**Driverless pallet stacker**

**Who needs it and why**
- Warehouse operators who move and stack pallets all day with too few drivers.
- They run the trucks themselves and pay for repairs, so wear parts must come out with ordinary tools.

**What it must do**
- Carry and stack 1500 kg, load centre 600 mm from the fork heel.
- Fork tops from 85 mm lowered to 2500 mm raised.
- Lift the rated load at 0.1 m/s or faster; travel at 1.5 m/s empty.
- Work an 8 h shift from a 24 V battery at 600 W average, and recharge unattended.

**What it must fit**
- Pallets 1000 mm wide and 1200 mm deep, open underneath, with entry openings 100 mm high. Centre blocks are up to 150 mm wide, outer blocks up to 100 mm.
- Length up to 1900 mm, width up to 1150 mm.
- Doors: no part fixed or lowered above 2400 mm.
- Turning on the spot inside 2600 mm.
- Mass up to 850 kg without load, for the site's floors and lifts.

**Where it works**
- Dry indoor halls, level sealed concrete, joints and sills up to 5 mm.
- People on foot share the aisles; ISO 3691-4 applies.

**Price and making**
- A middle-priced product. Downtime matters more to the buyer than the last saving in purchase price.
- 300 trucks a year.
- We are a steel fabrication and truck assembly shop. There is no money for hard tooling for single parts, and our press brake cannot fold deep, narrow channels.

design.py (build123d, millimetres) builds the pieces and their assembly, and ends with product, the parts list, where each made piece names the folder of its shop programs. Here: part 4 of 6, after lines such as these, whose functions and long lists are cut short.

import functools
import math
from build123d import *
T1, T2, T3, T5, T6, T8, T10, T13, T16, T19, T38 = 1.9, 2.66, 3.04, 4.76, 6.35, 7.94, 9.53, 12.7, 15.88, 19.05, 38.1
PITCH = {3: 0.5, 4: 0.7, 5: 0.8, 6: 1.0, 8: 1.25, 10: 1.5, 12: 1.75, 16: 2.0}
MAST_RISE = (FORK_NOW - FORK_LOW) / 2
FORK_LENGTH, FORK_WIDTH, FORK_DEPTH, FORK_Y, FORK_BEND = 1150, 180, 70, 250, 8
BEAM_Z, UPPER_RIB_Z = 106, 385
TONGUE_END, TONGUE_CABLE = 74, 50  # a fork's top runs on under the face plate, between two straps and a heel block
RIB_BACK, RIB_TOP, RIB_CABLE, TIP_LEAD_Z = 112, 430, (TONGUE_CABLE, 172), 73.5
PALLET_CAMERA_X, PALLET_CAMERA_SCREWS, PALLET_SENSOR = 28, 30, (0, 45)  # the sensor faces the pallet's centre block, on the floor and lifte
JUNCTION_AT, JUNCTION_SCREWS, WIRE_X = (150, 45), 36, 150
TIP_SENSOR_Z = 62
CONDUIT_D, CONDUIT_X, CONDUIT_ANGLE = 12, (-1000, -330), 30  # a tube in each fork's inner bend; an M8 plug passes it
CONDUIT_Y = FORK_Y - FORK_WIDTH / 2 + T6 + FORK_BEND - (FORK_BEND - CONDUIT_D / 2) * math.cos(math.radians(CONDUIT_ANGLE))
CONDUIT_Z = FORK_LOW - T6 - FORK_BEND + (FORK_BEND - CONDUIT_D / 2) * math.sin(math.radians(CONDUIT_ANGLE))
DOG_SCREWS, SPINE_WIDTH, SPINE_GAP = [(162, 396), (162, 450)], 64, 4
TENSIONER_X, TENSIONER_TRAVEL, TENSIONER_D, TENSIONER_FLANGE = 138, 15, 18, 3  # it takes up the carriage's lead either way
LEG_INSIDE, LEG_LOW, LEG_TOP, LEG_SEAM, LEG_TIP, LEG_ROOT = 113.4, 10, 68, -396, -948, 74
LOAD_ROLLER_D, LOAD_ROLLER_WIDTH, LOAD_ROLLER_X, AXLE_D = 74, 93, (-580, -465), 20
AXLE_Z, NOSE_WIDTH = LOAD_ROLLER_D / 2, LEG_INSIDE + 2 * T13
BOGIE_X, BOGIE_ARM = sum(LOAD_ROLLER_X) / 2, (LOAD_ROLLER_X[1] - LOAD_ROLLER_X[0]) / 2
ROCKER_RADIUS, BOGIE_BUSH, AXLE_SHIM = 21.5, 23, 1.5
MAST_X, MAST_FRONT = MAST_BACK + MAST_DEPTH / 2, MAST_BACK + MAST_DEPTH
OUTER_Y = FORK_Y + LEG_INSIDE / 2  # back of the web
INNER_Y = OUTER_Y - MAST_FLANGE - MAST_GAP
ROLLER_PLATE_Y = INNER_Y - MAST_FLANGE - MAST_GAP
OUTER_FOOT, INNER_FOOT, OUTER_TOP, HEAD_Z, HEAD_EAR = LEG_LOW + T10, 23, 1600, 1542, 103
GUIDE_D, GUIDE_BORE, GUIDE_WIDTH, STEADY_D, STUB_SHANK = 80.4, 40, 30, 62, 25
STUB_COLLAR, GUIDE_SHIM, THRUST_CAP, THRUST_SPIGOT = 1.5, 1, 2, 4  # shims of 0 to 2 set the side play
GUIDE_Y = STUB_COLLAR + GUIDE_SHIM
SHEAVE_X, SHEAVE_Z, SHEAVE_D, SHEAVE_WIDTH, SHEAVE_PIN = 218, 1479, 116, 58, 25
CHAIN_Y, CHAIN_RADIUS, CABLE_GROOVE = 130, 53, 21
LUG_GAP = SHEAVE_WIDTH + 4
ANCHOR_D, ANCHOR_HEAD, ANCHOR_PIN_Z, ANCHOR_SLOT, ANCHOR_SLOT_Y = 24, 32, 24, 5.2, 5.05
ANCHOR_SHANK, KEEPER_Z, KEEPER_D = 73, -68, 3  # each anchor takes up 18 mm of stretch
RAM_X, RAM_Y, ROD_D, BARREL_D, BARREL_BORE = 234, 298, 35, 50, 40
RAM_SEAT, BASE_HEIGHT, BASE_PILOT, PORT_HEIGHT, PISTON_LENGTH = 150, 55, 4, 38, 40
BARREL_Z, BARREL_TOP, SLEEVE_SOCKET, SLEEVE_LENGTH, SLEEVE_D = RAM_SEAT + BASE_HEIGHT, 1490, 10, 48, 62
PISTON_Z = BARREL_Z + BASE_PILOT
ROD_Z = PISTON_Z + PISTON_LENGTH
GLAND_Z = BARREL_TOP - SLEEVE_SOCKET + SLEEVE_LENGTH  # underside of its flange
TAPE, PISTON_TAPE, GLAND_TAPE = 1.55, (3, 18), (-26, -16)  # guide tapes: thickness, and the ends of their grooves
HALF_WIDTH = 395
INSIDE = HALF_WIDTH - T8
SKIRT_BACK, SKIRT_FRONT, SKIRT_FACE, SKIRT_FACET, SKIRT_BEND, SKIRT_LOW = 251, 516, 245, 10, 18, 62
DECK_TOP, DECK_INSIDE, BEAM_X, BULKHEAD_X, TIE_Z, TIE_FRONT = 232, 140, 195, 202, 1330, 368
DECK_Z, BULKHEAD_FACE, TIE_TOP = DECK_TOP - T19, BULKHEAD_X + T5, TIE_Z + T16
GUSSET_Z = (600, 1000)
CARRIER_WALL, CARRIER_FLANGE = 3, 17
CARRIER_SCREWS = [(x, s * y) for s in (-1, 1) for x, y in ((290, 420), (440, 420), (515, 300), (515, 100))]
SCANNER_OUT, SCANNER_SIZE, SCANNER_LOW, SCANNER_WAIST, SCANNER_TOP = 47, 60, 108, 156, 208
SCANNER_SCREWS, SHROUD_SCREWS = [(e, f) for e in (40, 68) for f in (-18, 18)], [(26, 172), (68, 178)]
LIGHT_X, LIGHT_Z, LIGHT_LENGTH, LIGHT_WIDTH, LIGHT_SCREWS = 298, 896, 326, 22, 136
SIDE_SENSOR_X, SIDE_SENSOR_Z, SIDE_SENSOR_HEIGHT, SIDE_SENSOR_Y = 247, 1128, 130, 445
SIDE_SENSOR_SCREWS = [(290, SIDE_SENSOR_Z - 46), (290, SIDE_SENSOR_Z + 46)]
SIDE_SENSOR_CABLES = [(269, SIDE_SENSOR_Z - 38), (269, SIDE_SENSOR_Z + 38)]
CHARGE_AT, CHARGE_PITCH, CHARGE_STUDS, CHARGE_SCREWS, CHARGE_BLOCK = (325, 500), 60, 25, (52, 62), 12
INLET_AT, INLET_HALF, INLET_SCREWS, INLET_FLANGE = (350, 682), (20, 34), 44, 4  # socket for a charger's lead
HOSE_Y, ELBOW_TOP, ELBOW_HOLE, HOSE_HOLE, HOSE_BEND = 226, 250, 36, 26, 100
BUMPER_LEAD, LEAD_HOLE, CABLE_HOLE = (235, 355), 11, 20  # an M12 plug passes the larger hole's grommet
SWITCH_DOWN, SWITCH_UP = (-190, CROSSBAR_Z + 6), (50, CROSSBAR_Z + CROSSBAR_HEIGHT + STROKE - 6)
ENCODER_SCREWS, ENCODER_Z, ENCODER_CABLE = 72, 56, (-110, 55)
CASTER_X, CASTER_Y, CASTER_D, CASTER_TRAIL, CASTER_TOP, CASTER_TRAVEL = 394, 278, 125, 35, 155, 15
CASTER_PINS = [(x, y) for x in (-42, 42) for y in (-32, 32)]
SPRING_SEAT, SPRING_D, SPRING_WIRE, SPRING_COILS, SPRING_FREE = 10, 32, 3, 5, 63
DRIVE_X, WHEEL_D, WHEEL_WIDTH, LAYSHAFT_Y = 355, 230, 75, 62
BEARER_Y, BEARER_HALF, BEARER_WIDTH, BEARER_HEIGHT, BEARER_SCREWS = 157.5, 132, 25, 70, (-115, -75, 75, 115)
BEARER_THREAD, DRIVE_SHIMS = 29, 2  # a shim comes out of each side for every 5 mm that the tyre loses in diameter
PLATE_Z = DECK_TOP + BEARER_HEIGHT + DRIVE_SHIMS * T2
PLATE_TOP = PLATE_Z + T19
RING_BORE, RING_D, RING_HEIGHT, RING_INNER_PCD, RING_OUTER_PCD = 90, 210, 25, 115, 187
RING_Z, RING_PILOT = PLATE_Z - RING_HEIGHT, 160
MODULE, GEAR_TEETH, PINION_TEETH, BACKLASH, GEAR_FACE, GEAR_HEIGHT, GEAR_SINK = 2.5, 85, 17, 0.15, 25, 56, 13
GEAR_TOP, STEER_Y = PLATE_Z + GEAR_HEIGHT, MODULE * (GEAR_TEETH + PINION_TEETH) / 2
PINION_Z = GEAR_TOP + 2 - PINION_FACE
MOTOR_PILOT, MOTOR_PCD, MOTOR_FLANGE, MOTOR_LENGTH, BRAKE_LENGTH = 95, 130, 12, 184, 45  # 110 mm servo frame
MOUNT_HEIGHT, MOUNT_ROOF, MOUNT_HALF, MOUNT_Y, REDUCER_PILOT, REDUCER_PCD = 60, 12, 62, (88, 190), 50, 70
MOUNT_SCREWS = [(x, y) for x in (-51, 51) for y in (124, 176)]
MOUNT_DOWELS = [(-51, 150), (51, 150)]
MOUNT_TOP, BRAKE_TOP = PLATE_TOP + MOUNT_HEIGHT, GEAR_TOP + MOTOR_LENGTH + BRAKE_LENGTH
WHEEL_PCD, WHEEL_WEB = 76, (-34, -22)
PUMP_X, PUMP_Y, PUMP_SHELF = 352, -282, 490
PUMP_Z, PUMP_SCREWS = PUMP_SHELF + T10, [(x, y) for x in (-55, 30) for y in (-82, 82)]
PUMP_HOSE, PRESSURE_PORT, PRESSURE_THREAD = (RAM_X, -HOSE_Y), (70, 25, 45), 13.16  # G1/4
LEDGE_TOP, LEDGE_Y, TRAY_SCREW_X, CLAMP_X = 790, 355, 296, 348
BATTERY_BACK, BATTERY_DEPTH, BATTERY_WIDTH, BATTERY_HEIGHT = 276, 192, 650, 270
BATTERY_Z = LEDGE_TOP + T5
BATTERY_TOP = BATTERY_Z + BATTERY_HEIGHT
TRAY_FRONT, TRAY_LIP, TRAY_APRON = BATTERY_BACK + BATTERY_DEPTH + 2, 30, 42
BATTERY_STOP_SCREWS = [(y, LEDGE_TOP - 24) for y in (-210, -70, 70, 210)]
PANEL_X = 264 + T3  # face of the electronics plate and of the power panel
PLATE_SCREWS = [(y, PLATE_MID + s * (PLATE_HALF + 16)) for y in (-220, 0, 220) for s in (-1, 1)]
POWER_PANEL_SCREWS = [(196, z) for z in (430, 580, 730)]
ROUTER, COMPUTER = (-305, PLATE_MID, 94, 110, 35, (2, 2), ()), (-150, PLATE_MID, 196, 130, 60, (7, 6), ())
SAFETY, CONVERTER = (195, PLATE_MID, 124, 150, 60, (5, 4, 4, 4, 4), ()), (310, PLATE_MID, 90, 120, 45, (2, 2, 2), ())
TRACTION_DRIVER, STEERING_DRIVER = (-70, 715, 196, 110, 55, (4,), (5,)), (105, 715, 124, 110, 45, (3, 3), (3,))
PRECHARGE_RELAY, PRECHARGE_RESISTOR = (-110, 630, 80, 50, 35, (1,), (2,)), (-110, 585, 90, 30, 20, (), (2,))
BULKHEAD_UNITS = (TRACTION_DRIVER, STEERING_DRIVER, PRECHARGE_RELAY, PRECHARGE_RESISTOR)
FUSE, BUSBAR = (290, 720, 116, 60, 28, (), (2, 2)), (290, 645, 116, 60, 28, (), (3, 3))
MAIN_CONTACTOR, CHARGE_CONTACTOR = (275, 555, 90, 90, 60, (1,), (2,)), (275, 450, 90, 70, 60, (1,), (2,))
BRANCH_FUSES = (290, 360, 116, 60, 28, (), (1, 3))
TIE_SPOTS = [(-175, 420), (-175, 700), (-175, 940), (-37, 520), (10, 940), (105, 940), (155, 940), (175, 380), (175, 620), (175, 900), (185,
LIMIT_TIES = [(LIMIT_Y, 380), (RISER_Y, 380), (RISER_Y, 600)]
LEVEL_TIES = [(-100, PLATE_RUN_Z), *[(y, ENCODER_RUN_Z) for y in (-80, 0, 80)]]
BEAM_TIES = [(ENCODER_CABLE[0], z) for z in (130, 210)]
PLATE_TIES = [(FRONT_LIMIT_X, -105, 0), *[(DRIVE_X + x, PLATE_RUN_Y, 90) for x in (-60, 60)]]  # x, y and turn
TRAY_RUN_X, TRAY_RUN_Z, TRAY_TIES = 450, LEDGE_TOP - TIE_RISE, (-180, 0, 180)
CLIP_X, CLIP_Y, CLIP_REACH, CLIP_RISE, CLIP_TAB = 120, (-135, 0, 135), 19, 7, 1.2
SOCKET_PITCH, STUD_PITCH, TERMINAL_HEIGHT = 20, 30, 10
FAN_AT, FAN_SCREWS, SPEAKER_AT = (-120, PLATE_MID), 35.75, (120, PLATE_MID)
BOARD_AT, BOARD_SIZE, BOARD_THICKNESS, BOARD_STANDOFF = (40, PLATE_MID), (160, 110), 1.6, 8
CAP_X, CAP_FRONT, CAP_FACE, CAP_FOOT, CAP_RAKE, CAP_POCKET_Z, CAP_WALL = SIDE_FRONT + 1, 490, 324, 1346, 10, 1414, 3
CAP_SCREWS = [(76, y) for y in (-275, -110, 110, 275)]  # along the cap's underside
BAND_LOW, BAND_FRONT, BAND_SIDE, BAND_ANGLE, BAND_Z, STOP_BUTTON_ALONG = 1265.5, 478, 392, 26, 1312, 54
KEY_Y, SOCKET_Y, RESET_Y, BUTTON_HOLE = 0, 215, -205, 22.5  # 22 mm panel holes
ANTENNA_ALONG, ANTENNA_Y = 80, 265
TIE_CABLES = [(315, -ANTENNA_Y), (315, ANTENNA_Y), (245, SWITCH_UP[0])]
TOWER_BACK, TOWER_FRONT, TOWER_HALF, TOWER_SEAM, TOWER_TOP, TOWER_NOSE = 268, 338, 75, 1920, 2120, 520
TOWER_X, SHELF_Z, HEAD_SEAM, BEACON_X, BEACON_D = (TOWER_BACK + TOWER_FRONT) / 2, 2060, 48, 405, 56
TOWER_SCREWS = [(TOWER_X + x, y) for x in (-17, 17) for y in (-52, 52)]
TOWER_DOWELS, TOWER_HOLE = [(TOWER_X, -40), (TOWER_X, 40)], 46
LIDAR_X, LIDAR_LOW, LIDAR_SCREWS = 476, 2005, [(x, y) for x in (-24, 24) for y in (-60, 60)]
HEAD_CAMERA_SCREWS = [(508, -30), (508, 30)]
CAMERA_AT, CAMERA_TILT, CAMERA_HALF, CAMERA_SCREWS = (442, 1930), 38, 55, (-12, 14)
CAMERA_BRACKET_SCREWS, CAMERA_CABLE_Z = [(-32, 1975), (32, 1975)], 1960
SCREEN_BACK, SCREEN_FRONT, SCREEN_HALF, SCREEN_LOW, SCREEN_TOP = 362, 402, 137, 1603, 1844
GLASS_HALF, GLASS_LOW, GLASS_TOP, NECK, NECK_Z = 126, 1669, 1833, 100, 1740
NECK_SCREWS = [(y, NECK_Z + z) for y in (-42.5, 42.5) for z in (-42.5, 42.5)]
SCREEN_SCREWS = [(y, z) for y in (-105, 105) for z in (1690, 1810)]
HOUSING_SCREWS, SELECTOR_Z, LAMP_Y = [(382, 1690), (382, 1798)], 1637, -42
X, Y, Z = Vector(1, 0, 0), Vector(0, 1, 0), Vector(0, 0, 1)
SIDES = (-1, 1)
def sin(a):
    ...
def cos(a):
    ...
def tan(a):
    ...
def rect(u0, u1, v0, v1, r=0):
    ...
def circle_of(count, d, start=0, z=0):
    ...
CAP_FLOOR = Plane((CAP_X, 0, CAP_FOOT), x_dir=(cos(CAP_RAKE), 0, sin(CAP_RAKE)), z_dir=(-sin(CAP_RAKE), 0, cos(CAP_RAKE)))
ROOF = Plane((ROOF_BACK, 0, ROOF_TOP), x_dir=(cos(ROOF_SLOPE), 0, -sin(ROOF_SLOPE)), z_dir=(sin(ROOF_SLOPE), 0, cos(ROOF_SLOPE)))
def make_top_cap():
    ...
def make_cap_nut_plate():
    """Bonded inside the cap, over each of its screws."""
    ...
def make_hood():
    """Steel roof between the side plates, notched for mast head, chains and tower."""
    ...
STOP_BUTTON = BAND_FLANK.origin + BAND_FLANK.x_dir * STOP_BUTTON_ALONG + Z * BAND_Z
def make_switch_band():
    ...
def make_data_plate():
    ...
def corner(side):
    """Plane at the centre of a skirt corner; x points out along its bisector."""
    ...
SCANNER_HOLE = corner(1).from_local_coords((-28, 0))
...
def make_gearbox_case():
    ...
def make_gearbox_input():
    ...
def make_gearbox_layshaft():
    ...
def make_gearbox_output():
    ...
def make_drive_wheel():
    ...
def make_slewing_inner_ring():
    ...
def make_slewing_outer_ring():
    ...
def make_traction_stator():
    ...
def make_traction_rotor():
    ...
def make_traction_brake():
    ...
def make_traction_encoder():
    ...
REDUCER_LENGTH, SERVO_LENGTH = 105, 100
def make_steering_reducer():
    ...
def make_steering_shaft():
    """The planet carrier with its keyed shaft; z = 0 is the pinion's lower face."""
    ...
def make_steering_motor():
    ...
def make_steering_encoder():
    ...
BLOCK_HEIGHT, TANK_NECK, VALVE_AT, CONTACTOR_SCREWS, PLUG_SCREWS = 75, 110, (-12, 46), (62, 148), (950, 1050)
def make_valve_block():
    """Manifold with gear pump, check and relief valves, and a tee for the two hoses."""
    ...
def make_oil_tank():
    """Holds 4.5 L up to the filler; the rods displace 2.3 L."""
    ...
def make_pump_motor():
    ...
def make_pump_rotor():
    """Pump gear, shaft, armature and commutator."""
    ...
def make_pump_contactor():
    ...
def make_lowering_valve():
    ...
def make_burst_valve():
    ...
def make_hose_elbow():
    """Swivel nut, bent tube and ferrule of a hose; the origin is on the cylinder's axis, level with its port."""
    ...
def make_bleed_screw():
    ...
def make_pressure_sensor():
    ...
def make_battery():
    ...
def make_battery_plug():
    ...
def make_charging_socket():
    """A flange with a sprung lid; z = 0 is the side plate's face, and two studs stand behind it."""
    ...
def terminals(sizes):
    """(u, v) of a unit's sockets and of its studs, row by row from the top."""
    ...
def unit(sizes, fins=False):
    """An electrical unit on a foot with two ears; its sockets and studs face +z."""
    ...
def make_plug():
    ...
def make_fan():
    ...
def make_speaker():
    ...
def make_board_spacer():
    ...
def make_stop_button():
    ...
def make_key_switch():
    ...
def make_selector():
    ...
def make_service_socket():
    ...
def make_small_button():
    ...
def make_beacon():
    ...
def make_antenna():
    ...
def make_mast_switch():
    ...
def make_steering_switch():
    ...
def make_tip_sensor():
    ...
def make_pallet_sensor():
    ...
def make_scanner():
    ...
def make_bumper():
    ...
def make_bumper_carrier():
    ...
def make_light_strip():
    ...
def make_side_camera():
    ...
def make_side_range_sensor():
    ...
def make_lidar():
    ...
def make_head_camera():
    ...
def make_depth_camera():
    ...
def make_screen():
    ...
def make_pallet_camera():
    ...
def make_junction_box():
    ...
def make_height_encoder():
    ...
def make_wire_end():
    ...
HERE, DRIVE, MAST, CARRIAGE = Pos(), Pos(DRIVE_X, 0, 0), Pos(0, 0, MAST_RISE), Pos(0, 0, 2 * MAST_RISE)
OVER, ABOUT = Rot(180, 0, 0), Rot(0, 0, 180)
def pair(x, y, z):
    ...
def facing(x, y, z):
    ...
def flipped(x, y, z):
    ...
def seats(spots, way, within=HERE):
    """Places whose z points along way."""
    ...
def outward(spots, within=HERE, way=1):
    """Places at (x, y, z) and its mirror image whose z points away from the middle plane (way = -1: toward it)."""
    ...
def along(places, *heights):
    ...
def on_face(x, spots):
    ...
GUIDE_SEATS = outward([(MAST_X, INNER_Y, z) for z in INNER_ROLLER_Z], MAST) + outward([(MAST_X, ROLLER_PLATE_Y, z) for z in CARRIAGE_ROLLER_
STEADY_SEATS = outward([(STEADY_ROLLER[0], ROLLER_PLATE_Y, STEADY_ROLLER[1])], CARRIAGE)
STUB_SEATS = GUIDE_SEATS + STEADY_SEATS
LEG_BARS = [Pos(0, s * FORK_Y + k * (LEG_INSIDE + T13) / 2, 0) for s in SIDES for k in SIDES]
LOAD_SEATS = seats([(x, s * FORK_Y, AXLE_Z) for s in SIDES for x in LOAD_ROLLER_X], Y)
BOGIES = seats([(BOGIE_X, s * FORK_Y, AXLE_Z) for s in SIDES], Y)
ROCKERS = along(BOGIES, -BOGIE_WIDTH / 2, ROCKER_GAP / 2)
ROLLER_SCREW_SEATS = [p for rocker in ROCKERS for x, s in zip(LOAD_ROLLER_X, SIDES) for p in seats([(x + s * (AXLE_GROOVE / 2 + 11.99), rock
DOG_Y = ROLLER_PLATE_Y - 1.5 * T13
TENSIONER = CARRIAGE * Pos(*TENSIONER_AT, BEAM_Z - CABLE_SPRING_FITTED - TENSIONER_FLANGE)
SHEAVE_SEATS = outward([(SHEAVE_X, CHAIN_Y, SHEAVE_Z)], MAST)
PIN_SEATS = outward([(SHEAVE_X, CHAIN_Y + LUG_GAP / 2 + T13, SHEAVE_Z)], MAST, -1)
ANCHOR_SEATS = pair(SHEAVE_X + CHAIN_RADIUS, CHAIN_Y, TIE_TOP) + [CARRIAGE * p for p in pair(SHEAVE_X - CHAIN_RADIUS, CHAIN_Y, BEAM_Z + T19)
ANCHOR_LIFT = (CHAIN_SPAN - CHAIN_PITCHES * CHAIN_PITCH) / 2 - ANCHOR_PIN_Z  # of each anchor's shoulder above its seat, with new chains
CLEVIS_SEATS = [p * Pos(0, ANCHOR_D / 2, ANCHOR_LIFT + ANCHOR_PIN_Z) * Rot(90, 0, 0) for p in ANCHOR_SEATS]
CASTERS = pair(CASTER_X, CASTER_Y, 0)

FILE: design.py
CASTER_SEATS = [p * Pos(x, y, CASTER_TOP) for p in CASTERS for x, y in CASTER_PINS]
RAMS = facing(RAM_X, RAM_Y, 0)
CORNERS = [corner(s).location for s in SIDES]
STEER_MOTOR, PUMP = DRIVE * Pos(0, STEER_Y, MOUNT_TOP), Pos(PUMP_X, PUMP_Y, PUMP_Z)
PINION = DRIVE * Pos(0, STEER_Y, PINION_Z) * ABOUT
STOP_BUTTONS = [p for s in SIDES for p in seats([(STOP_BUTTON.X, s * STOP_BUTTON.Y, BAND_Z)], Vector(sin(BAND_ANGLE), s * cos(BAND_ANGLE), 0))]
BAND_FITTINGS = on_face(BAND_FRONT, [(y, BAND_Z) for y in (KEY_Y, SOCKET_Y, RESET_Y)])
SCREEN_FITTINGS = on_face(SCREEN_FRONT, [(0, SELECTOR_Z), (LAMP_Y, SELECTOR_Z)])
ANTENNAS = [ROOF.location * Pos(ANTENNA_ALONG, s * ANTENNA_Y) for s in SIDES]
SHELF_OUT = SIDE_SENSOR_HEIGHT / 2
SIDE_CAMERAS = [p * OVER for p in pair(SIDE_UNIT_X, SIDE_SENSOR_Y, SIDE_SENSOR_Z + SHELF_OUT - T3)]
SIDE_RANGERS = pair(SIDE_UNIT_X, SIDE_SENSOR_Y, SIDE_SENSOR_Z - SHELF_OUT + T3)
CABLE_GROMMETS = [*seats([(x, y, TIE_TOP) for x, y in TIE_CABLES], Z), *pair(SCANNER_HOLE.X, SCANNER_HOLE.Y, DECK_TOP), *seats([(BEAM_X + T13, *ENCODER_CABLE), (TOWER_FRONT + T2, 0, CAMERA_CABLE_Z)], X),
                  *outward([(RIB_CABLE[0], RIB_Y[0] - T10 / 2, RIB_CABLE[1])], CARRIAGE, -1), Pos(*BUMPER_LEAD, DECK_TOP),
                  *outward([(RIB_CABLE[0], ROLLER_PLATE_Y, RIB_CABLE[1])], CARRIAGE), *pair(TONGUE_CABLE, FORK_Y, HEEL_TOP + 2 * MAST_RISE)]
LOOM_GROMMETS = [Pos(TOWER_X, 0, TIE_Z) * OVER, *on_face(TOWER_FRONT, [(0, NECK_Z)]), *on_face(SCREEN_BACK + T2, [(0, NECK_Z)]), Pos(BEACON_X, 0, SHELF_Z) * OVER]
BULKHEAD_TIE_SEATS = on_face(BULKHEAD_FACE, TIE_SPOTS + LIMIT_TIES) + [p * Rot(0, 0, 90) for p in on_face(BULKHEAD_FACE, LEVEL_TIES)]
TIE_SEATS = [*BULKHEAD_TIE_SEATS, *on_face(BEAM_X + T13, BEAM_TIES), *[Pos(x, y, PLATE_TOP) * Rot(0, 0, turn) for x, y, turn in PLATE_TIES], *seats([(TRAY_RUN_X, y, LEDGE_TOP) for y in TRAY_TIES], -Z)]
CLIP_SEATS = [DRIVE * Pos(CLIP_X, y, PLATE_TOP) for y in CLIP_Y]
CONTACT_FACE, NUT_M12, NUT_M8, THIN_NUT_M8 = HALF_WIDTH + CHARGE_BLOCK, 10.8, 6.8, 4


def unit_face(sizes):
    return (BULKHEAD_FACE if sizes in BULKHEAD_UNITS else PANEL_X) + sizes[4]


def plugs(*units):
    return [p for sizes in units for p in on_face(unit_face(sizes), [(sizes[0] + u, sizes[1] + v) for u, v in terminals(sizes)[0]])]


SOCKETS = plugs(*PLATE_UNITS, *BULKHEAD_UNITS, *POWER_UNITS)
CARRIAGE_SOCKET = plugs(COMPUTER)[1]  # its plug is wired on after the lead has been drawn through its glands


def behind(places, t):
    """Places on the far side of a sheet, looking away from it."""
    return [p * Pos(0, 0, -t) * OVER for p in places]


# ---------------------------------------------------------------- words for the product
S235, S355, C45, FREE_CUTTING, GALVANISED = "mild steel S235", "structural steel S355", "steel C45", "free-cutting steel 11SMnPb30", "galvanised steel DX51D"
BLACK, GREY, ZINC, STEEL, PLASTIC, RUBBER = "#2e2f30 paint", "#454648 paint", "zinc steel", "steel", "black plastic", "black rubber"
RED, ORANGE, UNIT_BLACK, UNIT_GREY = "#e0261e plastic", "#c8641e plastic", "#222324 paint", "#56595c paint"
THIN, DATA, TRUNK, PHASE, HEAVY, MAIN, HOSE = 4.5, 6, 7.5, 9, 10.5, 13.5, 14  # cable and hose diameters
PLUS, GREY_SHEATH = "red rubber", "grey rubber"
CASTER = "swivel caster 125 x 44, polyurethane wheel, 400 kg"
GUIDE_BEARING = "full-complement mast roller bearing 40 x 80.4 x 30, static load 75 kN"
STEADY_BEARING = "full-complement mast roller bearing 40 x 62 x 30, static load 40 kN"
SLEWING = "sealed four-point slewing bearing 90 x 210 x 25 with centring spigot 160 h7"
GEARBOX = "upright helical-bevel wheel gearbox 24:1"
TRACTION_MOTOR = "brushless servo motor 24 V 1.5 kW 4.5 N m 3150 rpm with 10 N m spring brake and two-channel safety encoder"
STEERING_MOTOR = "servo gear motor 24 V 400 W with 50:1 planetary reducer and two-channel absolute safety encoder"
POWER_PACK = "hydraulic power pack: motor 24 V 2.2 kW, gear pump 6.4 L/min 210 bar, check valve, relief valve set to 205 bar"
SAFETY_EDGE = "rubber safety contact edge 25 x 25 in its aluminium carrier rail, bent and drilled to order"


def made(folder, material, finish, **more):
    return {"folder": folder, "material": material, "finish": finish, **more}


def bought(what, finish, grams, **more):
    return {"bought": what, "finish": finish, "grams": grams, **more}


def thread(male, d, pitch, start, end):
    return {"male": male, "d": d, "pitch": pitch, "from": [0, 0, start], "to": [0, 0, end]}


def tapped(d, spots, way, depth):
    """Tapped holes of a bought unit; in a plastic housing they are brass inserts."""
    return [{"male": False, "d": d, "pitch": PITCH[d], "from": Vector(p), "to": Vector(p) + way * depth} for p in spots]


def socket_threads(sizes):
    return [{"male": True, "d": 12, "pitch": 1, "from": [u, v, sizes[4]], "to": [u, v, sizes[4] + TERMINAL_HEIGHT]} for u, v in terminals(sizes)[0]]


PANEL_THREAD, SIDE_THREADS = thread(True, 22, 1.5, 0, -14), tapped(4, [(0, s * SIDE_UNIT_SCREWS, 0) for s in SIDES], Z, 9)


def each(name, *numbers):
    """Names of a piece's copies: the first so many, or, with more numbers than one, just those."""
    return [f"{name}-{k}" for k in (numbers if len(numbers) > 1 else range(1, numbers[0] + 1))]


def joined(how, first, second):
    """Joins each of the first copies to its share of the second."""
    first, second = ([names] if isinstance(names, str) else names for names in (first, second))
    count = max(len(first), len(second))
    return [[first[k * len(first) // count], second[k * len(second) // count], how] for k in range(count)]


def put(copies, way=None, travel=0, **more):
    return {"put": [copies] if isinstance(copies, str) else copies, **({"from": way, "travel": travel} if way else {}), **more}


def put_sides(copies, travel, way=1):
    """Half of the copies from each side."""
    half = len(copies) // 2
    return [put(copies[:half], -Y * way, travel), put(copies[half:], Y * way, travel)]


def group(name, steps, way=None, travel=0, **more):
    return [{"group": name, "steps": steps}, put("@" + name, way, travel, **more)]


def hinge(name, on, place, **more):
    """A hinge about the z axis of a place; the body that it moves has its name."""
    return {"name": name, "type": "hinge", "on": on, "moves": name, "at": place.position, "axis": Plane(place).z_dir, **more}


def cable(d, finish, *points):
    """A cable through corners (x, y, z), each bend three diameters in radius unless a fourth number says more; a body's name holds for the points after it."""
    body, marks = "frame", []
    for p in points:
        if isinstance(p, str):
            body = p
        else:
            marks.append((body, Vector(p[:3]), max((3 * d, *p[3:]))))
    ways = [(b[1] - a[1]).normalized() for a, b in zip(marks, marks[1:])]
    through = [[*marks[0][:2], ways[0]]]
    for (body, p, radius), a, b in zip(marks[1:], ways, ways[1:]):
        reach = radius * tan(a.get_angle(b) / 2)
        for spot, way in [(p - a * reach, a), (p + b * reach, b)]:
            if (spot - through[-1][1]).length > 0.5:
                through.append([body, spot, way])
    last = [[*marks[-1][:2], ways[-1]]] if (marks[-1][1] - through[-1][1]).length > 0.5 else []
    return {"d": d, "finish": finish, "through": through + last}


def over_sheave(y):
    """Corners of a chain or cable that passes over a sheave from the frame to the carriage."""
    top = SHEAVE_Z + MAST_RISE + CHAIN_RADIUS
    return ["mast", (SHEAVE_X + CHAIN_RADIUS, y, top, CHAIN_RADIUS), (SHEAVE_X - CHAIN_RADIUS, y, top, CHAIN_RADIUS), "carriage"]


def raised(*points):
    return [(x, y, z + 2 * MAST_RISE) for x, y, z in points]


def copies(piece, places):
    return [place * piece for place in places]


if __name__ == "__main__":
    assembly = Compound(children=[
        # chassis weldment
        HERE * make_crossbeam(),  # Crossbeam-1
        *copies(make_leg_bar(), LEG_BARS),  # Leg bar
        *copies(make_leg_sole(), pair(0, FORK_Y, 0)),  # Leg sole
        *copies(make_leg_plate(), flipped(0, FORK_Y, LEG_TOP - T10 / 2)),  # Leg plate
        *copies(make_nose_bar(), LEG_BARS),  # Nose bar
        *copies(make_nose_plate(), pair(0, FORK_Y, 0)),  # Nose plate
        *copies(make_nose_cap(), pair(0, FORK_Y, 0)),  # Nose cap
        *copies(make_outer_upright(), facing(MAST_X, OUTER_Y, 0)),  # Outer upright
        *copies(make_web_doubler(), facing(MAST_X, OUTER_Y, 0)),  # Web doubler
        *copies(make_cylinder_seat(), pair(0, RAM_Y, 0)),  # Cylinder seat
        *copies(make_deck(), flipped(0, 0, DECK_TOP - T19 / 2)),  # Deck
        Pos(0, -INSIDE, 0) * make_side_plate(),  # Side plate-1
        Pos(0, HALF_WIDTH, 0) * make_charging_side_plate(),  # Charging side plate-1
        HERE * make_skirt(),  # Skirt-1
        HERE * make_bumper_rail(),  # Bumper rail-1
        *copies(make_mast_gusset(), [p for z in GUSSET_Z for p in flipped(0, 0, z)]),  # Mast gusset
        HERE * make_bulkhead(),  # Bulkhead-1
        HERE * make_top_tie(),  # Top tie-1
        HERE * make_switch_post(),  # Switch post-1
        *copies(make_drive_bearer(), pair(DRIVE_X, BEARER_Y, DECK_TOP)),  # Drive bearer
        HERE * make_pump_shelf(),  # Pump shelf-1
        *copies(make_battery_ledge(), flipped(0, 0, LEDGE_TOP - T13 / 2)),  # Battery ledge
        HERE * make_switch_band(),  # Switch band-1
        HERE * make_hood(),  # Hood-1
        *copies(make_guard_roof(), along(CORNERS, SCANNER_TOP)),  # Guard roof
        *copies(make_guard_shroud(), CORNERS),  # Guard shroud
        *copies(make_guard_back(), CORNERS),  # Guard back
        *copies(make_guard_wing(), [p * turn for p in along(CORNERS, SCANNER_WAIST + 5) for turn in (HERE, OVER)]),  # Guard wing
        # load rollers and casters
        *copies(make_load_roller(), LOAD_SEATS),  # Load roller
        *copies(inner_ring(20, 47, 14), along(LOAD_SEATS, -LOAD_ROLLER_WIDTH / 2, LOAD_ROLLER_WIDTH / 2 - 14)),  # Load bearing inner
        *copies(outer_ring(20, 47, 14), along(LOAD_SEATS, -LOAD_ROLLER_WIDTH / 2, LOAD_ROLLER_WIDTH / 2 - 14)),  # Load bearing outer
        *copies(sleeve(AXLE_D + 0.1, 28, AXLE_SHIM), along(LOAD_SEATS, -LOAD_ROLLER_WIDTH / 2 - AXLE_SHIM, LOAD_ROLLER_WIDTH / 2)),  # Roller spacer
        *copies(make_load_axle(), along(LOAD_SEATS, -BOGIE_WIDTH / 2)),  # Load axle
        *copies(make_rocker(), ROCKERS),  # Rocker
        *copies(sleeve(AXLE_D + 0.05, BOGIE_BUSH + 0.04, T8), ROCKERS),  # Rocker bush
        *copies(make_bogie_pin(), along(BOGIES, -NOSE_WIDTH / 2)),  # Bogie pin
        *copies(set_screw(6, 12), seats([(BOGIE_X, p.position.Y, AXLE_Z - AXLE_GROOVE / 2 - 11.99) for p in LEG_BARS], -Z)),  # Axle set screw, thread lock
        *copies(set_screw(4, 12), ROLLER_SCREW_SEATS),  # Roller set screw, thread lock
        *copies(make_caster_plate(), CASTERS),  # Caster plate

        *copies(make_caster_fork(), CASTERS),  # Caster fork
        *copies(make_caster_wheel(), seats([(CASTER_X - CASTER_TRAIL, s * CASTER_Y, CASTER_D / 2) for s in SIDES], Y)),  # Caster wheel
        *copies(make_caster_pin(), CASTER_SEATS),  # Caster pin
        *copies(make_caster_bush(), along(CASTER_SEATS, DECK_Z - CASTER_TOP)),  # Caster bush
        *copies(make_caster_spring(), along(CASTER_SEATS, SPRING_SEAT)),  # Caster spring
        *copies(cap_screw(10, 20), behind(CASTER_SEATS, 6)),  # Caster screw, thread lock
        *copies(sleeve(10.5, 20, 2), along(CASTER_SEATS, PIN_SHOULDER)),  # Caster washer
        *copies(nut(10, 16, 8.4, 3), along(CASTER_SEATS, PIN_SHOULDER + 2)),  # Caster nut
        # lift cylinders
        *copies(make_cylinder_base(), along(RAMS, RAM_SEAT)),  # Cylinder base
        *copies(make_cylinder_barrel(), along(RAMS, BARREL_Z)),  # Cylinder barrel
        *copies(make_gland_sleeve(), along(RAMS, BARREL_TOP - SLEEVE_SOCKET)),  # Gland sleeve
        *copies(make_cylinder_gland(), along(RAMS, GLAND_Z)),  # Cylinder gland
        *copies(make_o_ring(), along(RAMS, GLAND_Z + O_RING_Z)),  # Gland O-ring
        *copies(sleeve(ROD_D - 0.8, 43.4, 6.3), along(RAMS, GLAND_Z + ROD_SEAL[0])),  # Rod seal
        *copies(sleeve(ROD_D - 0.4, 43.2, 4), along(RAMS, GLAND_Z + WIPER[0])),  # Rod wiper
        *copies(make_piston_rod(), along(RAMS, ROD_Z + MAST_RISE)),  # Piston rod
        *copies(make_piston(), along(RAMS, PISTON_Z + MAST_RISE)),  # Piston
        *copies(guide_tape(PISTON_GROOVE + TAPE, PISTON_TAPE), along(RAMS, PISTON_Z + MAST_RISE)),  # Piston guide tape
        *copies(guide_tape(GLAND_GROOVE, GLAND_TAPE), along(RAMS, GLAND_Z)),  # Rod guide tape
        *copies(make_bleed_screw(), [p * BLEED_PORT.location for p in along(RAMS, BARREL_TOP - SLEEVE_SOCKET)]),  # Bleed screw
        *copies(sunk_screw(12, 60), along(RAMS, HEAD_Z + T38 + MAST_RISE - 0.3)),  # Head screw, thread lock
        *copies(sleeve(13, 24, 2.5), behind(along(RAMS, RAM_SEAT), T19)),  # Foot washer
        *copies(cap_screw(12, 35), behind(along(RAMS, RAM_SEAT), T19 + 2.5)),  # Foot screw, thread lock
        *copies(make_burst_valve(), outward([(RAM_X, RAM_Y - PORT_FLAT, RAM_SEAT + PORT_HEIGHT)], way=-1)),  # Burst valve
        *copies(make_hose_elbow(), along(RAMS, RAM_SEAT + PORT_HEIGHT)),  # Hose elbow
        # inner mast
        *copies(make_inner_upright(), facing(MAST_X, INNER_Y, MAST_RISE)),  # Inner upright
        *copies(make_web_stiffener(), facing(MAST_X, INNER_Y, MAST_RISE)),  # Web stiffener
        MAST * make_mast_head(),  # Mast head-1
        *copies(make_head_gusset(), facing(MAST_FRONT + T10 / 2, 0, MAST_RISE)),  # Head gusset
        MAST * make_mast_crossbar(),  # Mast crossbar-1
        *copies(make_sheave_lug(), [Pos(SHEAVE_X, s * CHAIN_Y + k * (LUG_GAP + T13) / 2, SHEAVE_Z + MAST_RISE) for s in SIDES for k in SIDES]),  # Sheave lug
        *copies(make_sheave(), SHEAVE_SEATS),  # Sheave
        *copies(inner_ring(*SHEAVE_BEARING), along(SHEAVE_SEATS, -SHEAVE_BEARING[2], 0)),  # Sheave bearing inner
        *copies(outer_ring(*SHEAVE_BEARING), along(SHEAVE_SEATS, -SHEAVE_BEARING[2], 0)),  # Sheave bearing outer
        *copies(circlip(57, 65, 2), along(SHEAVE_SEATS, SHEAVE_BEARING[2] + 0.05)),  # Sheave circlip
        *copies(make_sheave_spacer(), along(SHEAVE_SEATS, 0.3 - LUG_GAP / 2, SHEAVE_BEARING[2])),  # Sheave spacer
        *copies(make_sheave_pin(), PIN_SEATS),  # Sheave pin
        *copies(circlip(23.9, 31, 1.2), along(PIN_SEATS, PIN_GRIP + 0.05)),  # Pin circlip
        *copies(make_roller_stub(), STUB_SEATS),  # Roller stub
        *copies(sleeve(GUIDE_BORE, COLLAR_D, GUIDE_SHIM), along(STUB_SEATS, STUB_COLLAR)),  # Guide shim
        *copies(inner_ring(GUIDE_BORE, GUIDE_D, GUIDE_WIDTH), along(GUIDE_SEATS, GUIDE_Y)),  # Guide roller inner
        *copies(outer_ring(GUIDE_BORE, GUIDE_D, GUIDE_WIDTH), along(GUIDE_SEATS, GUIDE_Y)),  # Guide roller outer
        *copies(inner_ring(GUIDE_BORE, STEADY_D, GUIDE_WIDTH), along(STEADY_SEATS, GUIDE_Y)),  # Steady roller inner
        *copies(outer_ring(GUIDE_BORE, STEADY_D, GUIDE_WIDTH), along(STEADY_SEATS, GUIDE_Y)),  # Steady roller outer
        *copies(make_thrust_cap(), along(STUB_SEATS, GUIDE_Y + GUIDE_WIDTH)),  # Thrust cap
        *copies(sunk_screw(6, 16), along(STUB_SEATS, GUIDE_Y + GUIDE_WIDTH + THRUST_CAP - 0.58)),  # Thrust screw, thread lock
        # carriage
        CARRIAGE * make_face_plate(),  # Face plate-1
        CARRIAGE * make_carriage_rim(),  # Carriage rim-1
        CARRIAGE * make_anchor_beam(),  # Anchor beam-1
        CARRIAGE * make_upper_rib(),  # Upper rib-1
        *copies(make_inner_fork_rib(), pair(0, RIB_Y[0], 2 * MAST_RISE)),  # Inner fork rib
        *copies(make_fork_rib(), pair(0, RIB_Y[1], 2 * MAST_RISE)),  # Fork rib
        *copies(make_roller_plate(), pair(0, ROLLER_PLATE_Y - T13 / 2, 2 * MAST_RISE)),  # Roller plate
        *copies(make_roller_spine(), pair(MAST_X, ROLLER_PLATE_Y + T19 / 2, 2 * MAST_RISE)),  # Roller spine
        *copies(make_heel_block(), pair(0, FORK_Y, 2 * MAST_RISE)),  # Heel block
        *copies(make_fork(), pair(0, FORK_Y, 2 * MAST_RISE)),  # Fork
        *copies(make_heel_strap(), [p * turn for p in pair(0, FORK_Y, STRAP_Z + T8 / 2 + 2 * MAST_RISE) for turn in (OVER, HERE)]),  # Heel strap
        *copies(make_fork_nose(), pair(0, FORK_Y, 2 * MAST_RISE)),  # Fork nose
        *copies(make_fork_conduit(), seats([(CONDUIT_X[0], s * CONDUIT_Y, CONDUIT_Z) for s in SIDES], X, CARRIAGE)),  # Fork conduit
        *copies(make_carriage_dog(), pair(0, DOG_Y, 2 * MAST_RISE)),  # Carriage dog
        *copies(cap_screw(10, 25), outward([(x, DOG_Y - T13 / 2, z) for x, z in DOG_SCREWS], CARRIAGE, -1)),  # Dog screw, thread lock
        TENSIONER * make_cable_sleeve(),  # Cable sleeve-1
        TENSIONER * Pos(0, 0, TENSIONER_FLANGE) * make_cable_spring(),  # Cable spring-1
        TENSIONER * Pos(0, 0, TENSIONER_LENGTH) * sleeve(13, 24, 2.5),  # Sleeve washer-1
        *copies(make_chain_anchor(), along(ANCHOR_SEATS, ANCHOR_LIFT)),  # Chain anchor
        *copies(nut(12, 18, NUT_M12), ANCHOR_SEATS),  # Anchor lock nut
        *copies(nut(12, 18, NUT_M12), behind(ANCHOR_SEATS[:2], T16) + behind(ANCHOR_SEATS[2:], T19)),  # Anchor nut
        *copies(sleeve(1.8, KEEPER_D + 0.04, 20, -10), [p * Rot(0, 90, 0) for p in along(ANCHOR_SEATS, ANCHOR_LIFT + KEEPER_Z)]),  # Anchor pin
        *copies(make_clevis_pin(), CLEVIS_SEATS),  # Clevis pin
        *copies(circlip(5, 11, 0.7), along(CLEVIS_SEATS, CLEVIS_GRIP + 0.02)),  # Clevis clip
        *copies(make_chain_end(), along(ANCHOR_SEATS, ANCHOR_LIFT + ANCHOR_PIN_Z)),  # Chain end
        *copies(make_tip_sensor(), seats([(-FORK_LENGTH, s * FORK_Y, TIP_SENSOR_Z) for s in SIDES], X, CARRIAGE)),  # Tip sensor
        seats([(0, *PALLET_SENSOR)], X, CARRIAGE)[0] * make_pallet_sensor(),  # Pallet sensor-1
        CARRIAGE * make_pallet_camera(),  # Pallet camera-1
        *copies(cap_screw(5, 30), seats([(PALLET_CAMERA_X, s * PALLET_CAMERA_SCREWS, BEAM_Z + T19) for s in SIDES], Z, CARRIAGE)),  # Pallet camera screw
        CARRIAGE * Pos(*JUNCTION_AT, BEAM_Z + T19) * make_junction_box(),  # Junction box-1
        *copies(cap_screw(5, 12), seats([(JUNCTION_AT[0], JUNCTION_AT[1] + s * JUNCTION_SCREWS, BEAM_Z + T19 + 3) for s in SIDES], Z, CARRIAGE)),  # Junction screw, thread lock
        CARRIAGE * Pos(WIRE_X, -15, BEAM_Z) * make_wire_end(),  # Wire end-1
        HERE * make_height_encoder(),  # Height encoder-1
        *copies(cap_screw(5, 12), seats([(BEAM_X - 4, s * ENCODER_SCREWS, ENCODER_Z) for s in SIDES], -X)),  # Encoder screw, thread lock
        *copies(make_mast_switch(), seats([(BULKHEAD_X - 2, *spot) for spot in (SWITCH_DOWN, SWITCH_UP)], X)),  # Mast switch
        # drive and steering unit
        DRIVE * make_drive_plate(),  # Drive plate-1
        *copies(make_drive_shim(), along(facing(DRIVE_X, BEARER_Y, DECK_TOP + BEARER_HEIGHT), *[k * T2 for k in range(DRIVE_SHIMS)])),  # Drive shim
        *copies(cap_screw(12, 45), seats([(x, s * BEARER_Y, PLATE_TOP) for s in SIDES for x in BEARER_SCREWS], Z, DRIVE)),  # Drive screw
        DRIVE * Pos(0, 0, RING_Z) * make_slewing_outer_ring(),  # Slewing outer ring-1
        DRIVE * Pos(0, 0, RING_Z) * make_slewing_inner_ring(),  # Slewing inner ring-1
        *copies(cap_screw(8, 35), seats(circle_of(8, RING_OUTER_PCD, 22.5, PLATE_TOP), Z, DRIVE)),  # Ring screw
        DRIVE * make_gearbox_case(),  # Gearbox case-1
        DRIVE * make_gearbox_input(),  # Gearbox input-1
        DRIVE * LAYSHAFT.location * make_gearbox_layshaft(),  # Gearbox layshaft-1
        DRIVE * make_gearbox_output(),  # Gearbox output-1
        *copies(inner_ring(*HUB_BEARING), along([DRIVE * AXLE.location], *HUB_BEARING_Y)),  # Axle bearing inner
        *copies(outer_ring(*HUB_BEARING), along([DRIVE * AXLE.location], *HUB_BEARING_Y)),  # Axle bearing outer
        DRIVE * AXLE.location * sleeve(38, 62.4, 7, -5),  # Axle seal-1
        DRIVE * make_drive_wheel(),  # Drive wheel-1
        *copies(cap_screw(10, 25), seats([AXLE.from_local_coords(p) for p in circle_of(5, WHEEL_PCD, z=WHEEL_WEB[0])], -Y, DRIVE)),  # Wheel screw, thread lock
        DRIVE * Pos(0, 0, PLATE_Z) * make_steering_gear(),  # Steering gear-1
        *copies(cap_screw(8, 80), seats(circle_of(8, RING_INNER_PCD, 22.5, GEAR_TOP - GEAR_SINK), Z, DRIVE)),  # Hub screw
        DRIVE * Pos(0, 0, GEAR_TOP) * make_traction_stator(),  # Traction stator-1
        DRIVE * Pos(0, 0, GEAR_TOP) * make_traction_rotor(),  # Traction rotor-1
        DRIVE * Pos(0, 0, GEAR_TOP + MOTOR_LENGTH) * make_traction_brake(),  # Traction brake-1
        DRIVE * Pos(0, 0, BRAKE_TOP) * make_traction_encoder(),  # Traction encoder-1
        *copies(cap_screw(8, 25), seats(circle_of(4, MOTOR_PCD, 45, GEAR_TOP + MOTOR_FLANGE), Z, DRIVE)),  # Motor screw, thread lock
        DRIVE * Pos(0, 0, PLATE_TOP) * make_steering_mount(),  # Steering mount-1
        *copies(cap_screw(8, 75), seats([(x, y, MOUNT_TOP) for x, y in MOUNT_SCREWS], Z, DRIVE)),  # Mount screw
        DRIVE * Pos(*MOUNT_DOWELS[0], PLATE_TOP - 11) * dowel(6, 20),  # Mount dowel-1
        DRIVE * Pos(*MOUNT_DOWELS[1], PLATE_TOP - 11) * diamond_pin(6, 20, 9),  # Mount diamond pin-1
        STEER_MOTOR * make_steering_reducer(),  # Steering reducer-1
        STEER_MOTOR * Pos(0, 0, REDUCER_LENGTH) * make_steering_motor(),  # Steering motor-1
        STEER_MOTOR * Pos(0, 0, REDUCER_LENGTH + SERVO_LENGTH) * make_steering_encoder(),  # Steering encoder-1
        PINION * make_steering_shaft(),  # Steering shaft-1
        *copies(cap_screw(6, 25), seats([(x, y, MOUNT_TOP - MOUNT_ROOF) for x, y in REDUCER_SPOTS], -Z, DRIVE)),  # Reducer screw, thread lock
        PINION * make_steering_pinion(),  # Steering pinion-1
        PINION * make_key(),  # Pinion key-1
        PINION * Pos(0, 0, -T3) * make_pinion_washer(),  # Pinion washer-1
        behind([PINION], T3)[0] * cap_screw(5, 16),  # Pinion screw, thread lock-1
        *copies(make_steering_stop(), seats([(x, y, PLATE_Z) for x, y in STOP_SPOTS], Z, DRIVE)),  # Steering stop
        *copies(cap_screw(12, 35), seats([(x, y, PLATE_TOP) for x, y in STOP_SPOTS], Z, DRIVE)),  # Stop screw, thread lock
        *copies(make_steering_switch(), seats([(x, y, RING_Z) for x, y in LIMIT_SPOTS], Z, DRIVE)),  # Steering switch
        # power pack, battery and electrics
        PUMP * make_valve_block(),  # Valve block-1
        PUMP * make_oil_tank(),  # Oil tank-1
        PUMP * sleeve(TANK_NECK + 6, TANK_NECK + 7.6, 12, -16),  # Tank clamp-1
        PUMP * Pos(0, 0, BLOCK_HEIGHT) * make_pump_motor(),  # Pump motor-1
        PUMP * make_pump_rotor(),  # Pump rotor-1
        PUMP * Pos(0, 0, BLOCK_HEIGHT) * make_pump_contactor(),  # Pump contactor-1
        *copies(cap_screw(5, 12), seats([(63, 0, BLOCK_HEIGHT + z) for z in CONTACTOR_SCREWS], X, PUMP)),  # Contactor screw, thread lock
        seats([(VALVE_AT[0], 62, VALVE_AT[1])], Y, PUMP)[0] * make_lowering_valve(),  # Lowering valve-1
        seats([PRESSURE_PORT], X, PUMP)[0] * make_pressure_sensor(),  # Pressure sensor-1
        *copies(cap_screw(8, 20), seats([(x, y, 12) for x, y in PUMP_SCREWS], Z, PUMP)),  # Pump screw, thread lock
        HERE * make_power_panel(),  # Power panel-1
        HERE * make_electronics_plate(),  # Electronics plate-1
        *copies(button_screw(5, 8), on_face(BULKHEAD_FACE + T3, POWER_PANEL_SCREWS + PLATE_SCREWS)),  # Panel screw, thread lock
        on_face(BULKHEAD_FACE, [TRACTION_DRIVER])[0] * unit(TRACTION_DRIVER, fins=True),  # Traction driver-1
        on_face(BULKHEAD_FACE, [STEERING_DRIVER])[0] * unit(STEERING_DRIVER, fins=True),  # Steering driver-1
        on_face(BULKHEAD_FACE, [PRECHARGE_RELAY])[0] * unit(PRECHARGE_RELAY),  # Precharge relay-1
        on_face(BULKHEAD_FACE, [PRECHARGE_RESISTOR])[0] * unit(PRECHARGE_RESISTOR),  # Precharge resistor-1
        on_face(PANEL_X, [FUSE])[0] * unit(FUSE),  # Main fuse-1
        on_face(PANEL_X, [BUSBAR])[0] * unit(BUSBAR),  # Busbar-1
        on_face(PANEL_X, [MAIN_CONTACTOR])[0] * unit(MAIN_CONTACTOR),  # Main contactor-1
        on_face(PANEL_X, [CHARGE_CONTACTOR])[0] * unit(CHARGE_CONTACTOR),  # Charge contactor-1
        on_face(PANEL_X, [BRANCH_FUSES])[0] * unit(BRANCH_FUSES),  # Branch fuses-1
        on_face(PANEL_X, [ROUTER])[0] * unit(ROUTER),  # Router-1
        on_face(PANEL_X, [COMPUTER])[0] * unit(COMPUTER, fins=True),  # Computer-1
        on_face(PANEL_X, [SAFETY])[0] * unit(SAFETY),  # Safety controller-1
        on_face(PANEL_X, [CONVERTER])[0] * unit(CONVERTER, fins=True),  # Converter-1
        *copies(cap_screw(5, 8), on_face(BULKHEAD_FACE + 3, BULKHEAD_EARS)),  # Driver screw, thread lock
        *copies(cap_screw(5, 10), on_face(PANEL_X + 3, [p for u in POWER_UNITS for p in ears(u)])),  # Switchgear screw, thread lock
        *copies(clinch_nut(5), behind(on_face(PANEL_X, [p for u in POWER_UNITS for p in ears(u)]), T3)),  # Switchgear nut
        *copies(make_plug(), [p for p in SOCKETS if p.position != CARRIAGE_SOCKET.position]),  # Plug
        CARRIAGE_SOCKET * make_plug(),  # Wired plug-1
        *copies(cap_screw(5, 10), on_face(PANEL_X + 3, [p for u in PLATE_UNITS for p in ears(u)])),  # Unit screw, thread lock
        *copies(clinch_nut(5), behind(on_face(PANEL_X, [p for u in PLATE_UNITS for p in ears(u)]), T3)),  # Unit nut
        on_face(BULKHEAD_FACE, [FAN_AT])[0] * make_fan(),  # Fan-1
        on_face(BULKHEAD_FACE, [SPEAKER_AT])[0] * make_speaker(),  # Speaker-1
        *copies(cap_screw(4, 30), on_face(BULKHEAD_FACE + 25.5, FAN_SPOTS + SPEAKER_SPOTS)),  # Fan screw
        *copies(make_board_spacer(), on_face(PANEL_X, BOARD_SPOTS)),  # Board spacer
        on_face(PANEL_X + BOARD_STANDOFF, [BOARD_AT])[0] * make_interface_board(),  # Interface board-1
        *copies(cap_screw(3, 6), on_face(PANEL_X + BOARD_STANDOFF + BOARD_THICKNESS, BOARD_SPOTS)),  # Board screw
        HERE * make_battery_tray(),  # Battery tray-1
        *copies(clinch_nut(5), behind(on_face(TRAY_FRONT, BATTERY_STOP_SCREWS), T5)),  # Tray nut
        HERE * make_battery_stop(),  # Battery stop-1
        *copies(cap_screw(5, 12), on_face(TRAY_FRONT + T5, BATTERY_STOP_SCREWS)),  # Battery stop screw, thread lock
        *copies(sleeve(8.4, 16, 1.6), pair(TRAY_SCREW_X, LEDGE_Y, BATTERY_Z) + pair(CLAMP_X, LEDGE_Y, BATTERY_Z)),  # Tray washer
        *copies(cap_screw(8, 16), pair(TRAY_SCREW_X, LEDGE_Y, BATTERY_Z + 1.6)),  # Tray screw, thread lock
        HERE * make_battery(),  # Battery-1
        HERE * make_battery_plug(),  # Battery plug-1
        *copies(cap_screw(5, 12), seats([(415, BATTERY_WIDTH / 2 + 4, z) for z in PLUG_SCREWS], Y)),  # Plug screw
        *copies(turned(rect(0, 4, -320, 0)), pair(CLAMP_X, LEDGE_Y, BATTERY_TOP + 20)),  # Clamp rod
        *copies(nut(8, 13, NUT_M8), pair(CLAMP_X, LEDGE_Y, BATTERY_Z + 1.6) + behind(pair(CLAMP_X, LEDGE_Y, LEDGE_TOP), T13)),  # Rod nut
        Pos(CLAMP_X, 0, BATTERY_TOP) * make_battery_clamp(),  # Battery clamp-1
        *copies(nut(8, 13, NUT_M8, 2.4), pair(CLAMP_X, LEDGE_Y, BATTERY_TOP + T3)),  # Clamp nut
        Pos(0, HALF_WIDTH, 0) * make_contact_block(),  # Contact block-1
        *copies(make_charge_contact(), seats([(CHARGE_AT[0], CONTACT_FACE, CHARGE_AT[1] + s * CHARGE_PITCH / 2) for s in SIDES], Y)),  # Charge contact
        *copies(sunk_screw(8, 40), seats([(x, CONTACT_FACE + T8 - 0.34, z) for x, z in CHARGE_BOLTS], Y)),  # Contact bolt

        *copies(nut(8, 13, THIN_NUT_M8), seats([(x, HALF_WIDTH, z) for x, z in CHARGE_BOLTS], -Y)),  # Contact back nut
        *copies(nut(8, 13, NUT_M8, 2.4), seats([(x, HALF_WIDTH - THIN_NUT_M8, z) for x, z in CHARGE_BOLTS], -Y)),  # Contact nut
        *copies(sleeve(6.4, 12, 1.6), seats([(x, CONTACT_FACE, z) for x, z in CHARGE_SPOTS], Y)),  # Block washer
        *copies(button_screw(6, 20), seats([(x, CONTACT_FACE + 1.6, z) for x, z in CHARGE_SPOTS], Y)),  # Block screw
        seats([(INLET_AT[0], HALF_WIDTH, INLET_AT[1])], Y)[0] * make_charging_socket(),  # Charging socket-1
        *copies(button_screw(5, 12), seats([(x, HALF_WIDTH + INLET_FLANGE, z) for x, z in INLET_SPOTS], Y)),  # Socket screw, thread lock
        # tower
        HERE * make_tower_column(),  # Tower column-1
        HERE * make_tower_back(),  # Tower back-1
        HERE * make_tower_foot(),  # Tower foot-1
        HERE * make_tower_head(),  # Tower head-1
        HERE * make_head_cheek(),  # Head cheek-1
        HERE * make_head_shelf(),  # Head shelf-1
        Pos(TOWER_FRONT, 0, NECK_Z) * make_screen_neck(),  # Screen neck-1
        *copies(cap_screw(10, 30), seats([(x, y, TIE_Z) for x, y in TOWER_SCREWS], -Z)),  # Tower screw
        Pos(*TOWER_DOWELS[0], TIE_TOP - 14) * dowel(8, 24),  # Tower dowel-1
        Pos(*TOWER_DOWELS[1], TIE_TOP - 14) * Rot(0, 0, 90) * diamond_pin(8, 24, 10),  # Tower diamond pin-1
        Pos(BEACON_X, 0, TOWER_TOP) * make_beacon(),  # Beacon-1
        HERE * make_head_camera(),  # Head camera-1
        *copies(cap_screw(4, 10), [Pos(x, y, TOWER_TOP) for x, y in HEAD_CAMERA_SCREWS]),  # Head camera screw
        Pos(LIDAR_X, 0, 0) * make_lidar(),  # Navigation lidar-1
        *copies(cap_screw(4, 10), seats([(LIDAR_X + x, y, SHELF_Z - 4) for x, y in LIDAR_SCREWS], -Z)),  # Lidar screw, thread lock
        *copies(clinch_nut(4), [Pos(LIDAR_X + x, y, SHELF_Z + T3) for x, y in LIDAR_SCREWS]),  # Lidar nut
        HERE * make_camera_bracket(),  # Camera bracket-1
        *copies(cap_screw(5, 10), on_face(TOWER_FRONT + T2, CAMERA_BRACKET_SCREWS)),  # Bracket screw, thread lock
        *copies(clinch_nut(5), behind(on_face(TOWER_FRONT, CAMERA_BRACKET_SCREWS), T3)),  # Bracket nut
        CAMERA_PLANE.location * make_depth_camera(),  # Depth camera-1
        *copies(button_screw(4, 10), outward([(p.X, CAMERA_HALF + T2, p.Z) for p in CAMERA_SPOTS])),  # Camera screw
        HERE * make_screen_tray(),  # Screen tray-1
        *copies(cap_screw(5, 35), on_face(SCREEN_BACK + T2, NECK_SCREWS)),  # Neck screw
        *copies(clinch_nut(5), behind(on_face(TOWER_FRONT, NECK_SCREWS), T3)),  # Neck nut
        HERE * make_screen(),  # Screen-1
        *copies(button_screw(4, 10), behind(on_face(SCREEN_BACK, SCREEN_SCREWS), 0)),  # Screen screw
        HERE * make_screen_housing(),  # Screen housing-1
        *copies(button_screw(4, 8), outward([(x, SCREEN_HALF, z) for x, z in HOUSING_SCREWS])),  # Housing screw, thread lock
        *copies(clinch_nut(4), outward([(x, TRAY_HALF - T2, z) for x, z in HOUSING_SCREWS], way=-1)),  # Housing nut
        SCREEN_FITTINGS[0] * make_selector(),  # Selector-1
        # fittings and covers
        *copies(make_stop_button(), STOP_BUTTONS),  # Stop button
        BAND_FITTINGS[0] * make_key_switch(),  # Key switch-1
        BAND_FITTINGS[1] * make_service_socket(),  # Service socket-1
        *copies(make_small_button(), [BAND_FITTINGS[2], SCREEN_FITTINGS[1]]),  # Small button
        *copies(nut(22, 27, 6), behind(STOP_BUTTONS + BAND_FITTINGS[:2], T2) + behind(SCREEN_FITTINGS[:1], T1) + behind([Pos(BEACON_X, 0, TOWER_TOP)], T3)),  # Panel nut
        *copies(nut(12, 15, 3), behind(BAND_FITTINGS[2:], T2) + behind(SCREEN_FITTINGS[1:], T1)),  # Button nut
        *copies(make_antenna(), ANTENNAS),  # Antenna
        *copies(nut(16, 22, 5), behind(ANTENNAS, T2)),  # Antenna nut
        *copies(make_scanner(), CORNERS),  # Scanner
        *copies(button_screw(4, 12), [p * Pos(e, f, SCANNER_TOP + T6) for p in CORNERS for e, f in SCANNER_SCREWS]),  # Scanner screw
        *copies(button_screw(4, 10), [p for place in CORNERS for p in outward([(e, SHROUD_HALF, z) for e, z in SHROUD_SCREWS], place)]),  # Shroud screw
        HERE * make_bumper(),  # Bumper-1
        HERE * make_bumper_carrier(),  # Bumper carrier-1
        *copies(button_screw(5, 10), seats([(x, y, SKIRT_LOW - T16 - CARRIER_WALL) for x, y in CARRIER_SCREWS], -Z)),  # Carrier screw, thread lock
        *copies(make_light_strip(), outward([(LIGHT_X, HALF_WIDTH, LIGHT_Z)])),  # Light strip
        *copies(cap_screw(4, 12), outward([(LIGHT_X, INSIDE, LIGHT_Z + s * LIGHT_SCREWS) for s in SIDES], way=-1)),  # Light screw
        *copies(make_side_bracket(), flipped(0, 0, SIDE_SENSOR_Z)),  # Side bracket
        *copies(button_screw(5, 10), outward([(x, HALF_WIDTH + T3, z) for x, z in SIDE_SENSOR_SCREWS])),  # Side bracket screw, thread lock
        *copies(make_side_camera(), SIDE_CAMERAS),  # Side camera
        *copies(make_side_range_sensor(), SIDE_RANGERS),  # Side range sensor
        *copies(button_screw(4, 10), behind([p * Pos(0, s * SIDE_UNIT_SCREWS) for p in SIDE_CAMERAS + SIDE_RANGERS for s in SIDES], T3)),  # Side sensor screw
        *copies(make_grommet(CABLE_HOLE, 10), outward([(x, HALF_WIDTH + T3, z) for x, z in SIDE_SENSOR_CABLES])),  # Lead grommet
        *copies(make_grommet(CABLE_HOLE, 10), CABLE_GROMMETS),  # Cable grommet
        Pos(*PUMP_HOSE, PUMP_Z) * make_grommet(HOSE_HOLE, 10),  # Hose grommet-1
        *copies(make_grommet(LEAD_HOLE, 7.5), outward([(LIGHT_X, INSIDE, LIGHT_Z)], way=-1)),  # Light grommet
        *copies(make_grommet(TOWER_HOLE, 10), LOOM_GROMMETS),  # Loom grommet
        *copies(make_cable_gland(), [Pos(SHEAVE_X + CHAIN_RADIUS, CHAIN_Y - CABLE_GROOVE, TIE_TOP), TENSIONER * Pos(0, 0, TENSIONER_LENGTH + 2.5)]),  # Cable gland
        *copies(make_cable_tie(), TIE_SEATS),  # Cable tie
        *copies(make_cable_clip(), CLIP_SEATS),  # Cable clip
        *copies(cap_screw(5, 10), along(CLIP_SEATS, CLIP_TAB)),  # Clip screw, thread lock
        Pos(0, -HALF_WIDTH, 0) * make_data_plate(),  # Data plate-1
        Pos(CAP_X, 0, 0) * make_top_cap(),  # Top cap-1
        *copies(make_cap_nut_plate(), [CAP_FLOOR.location * Pos(u, y, CAP_WALL) for u, y in CAP_SCREWS]),  # Cap nut plate
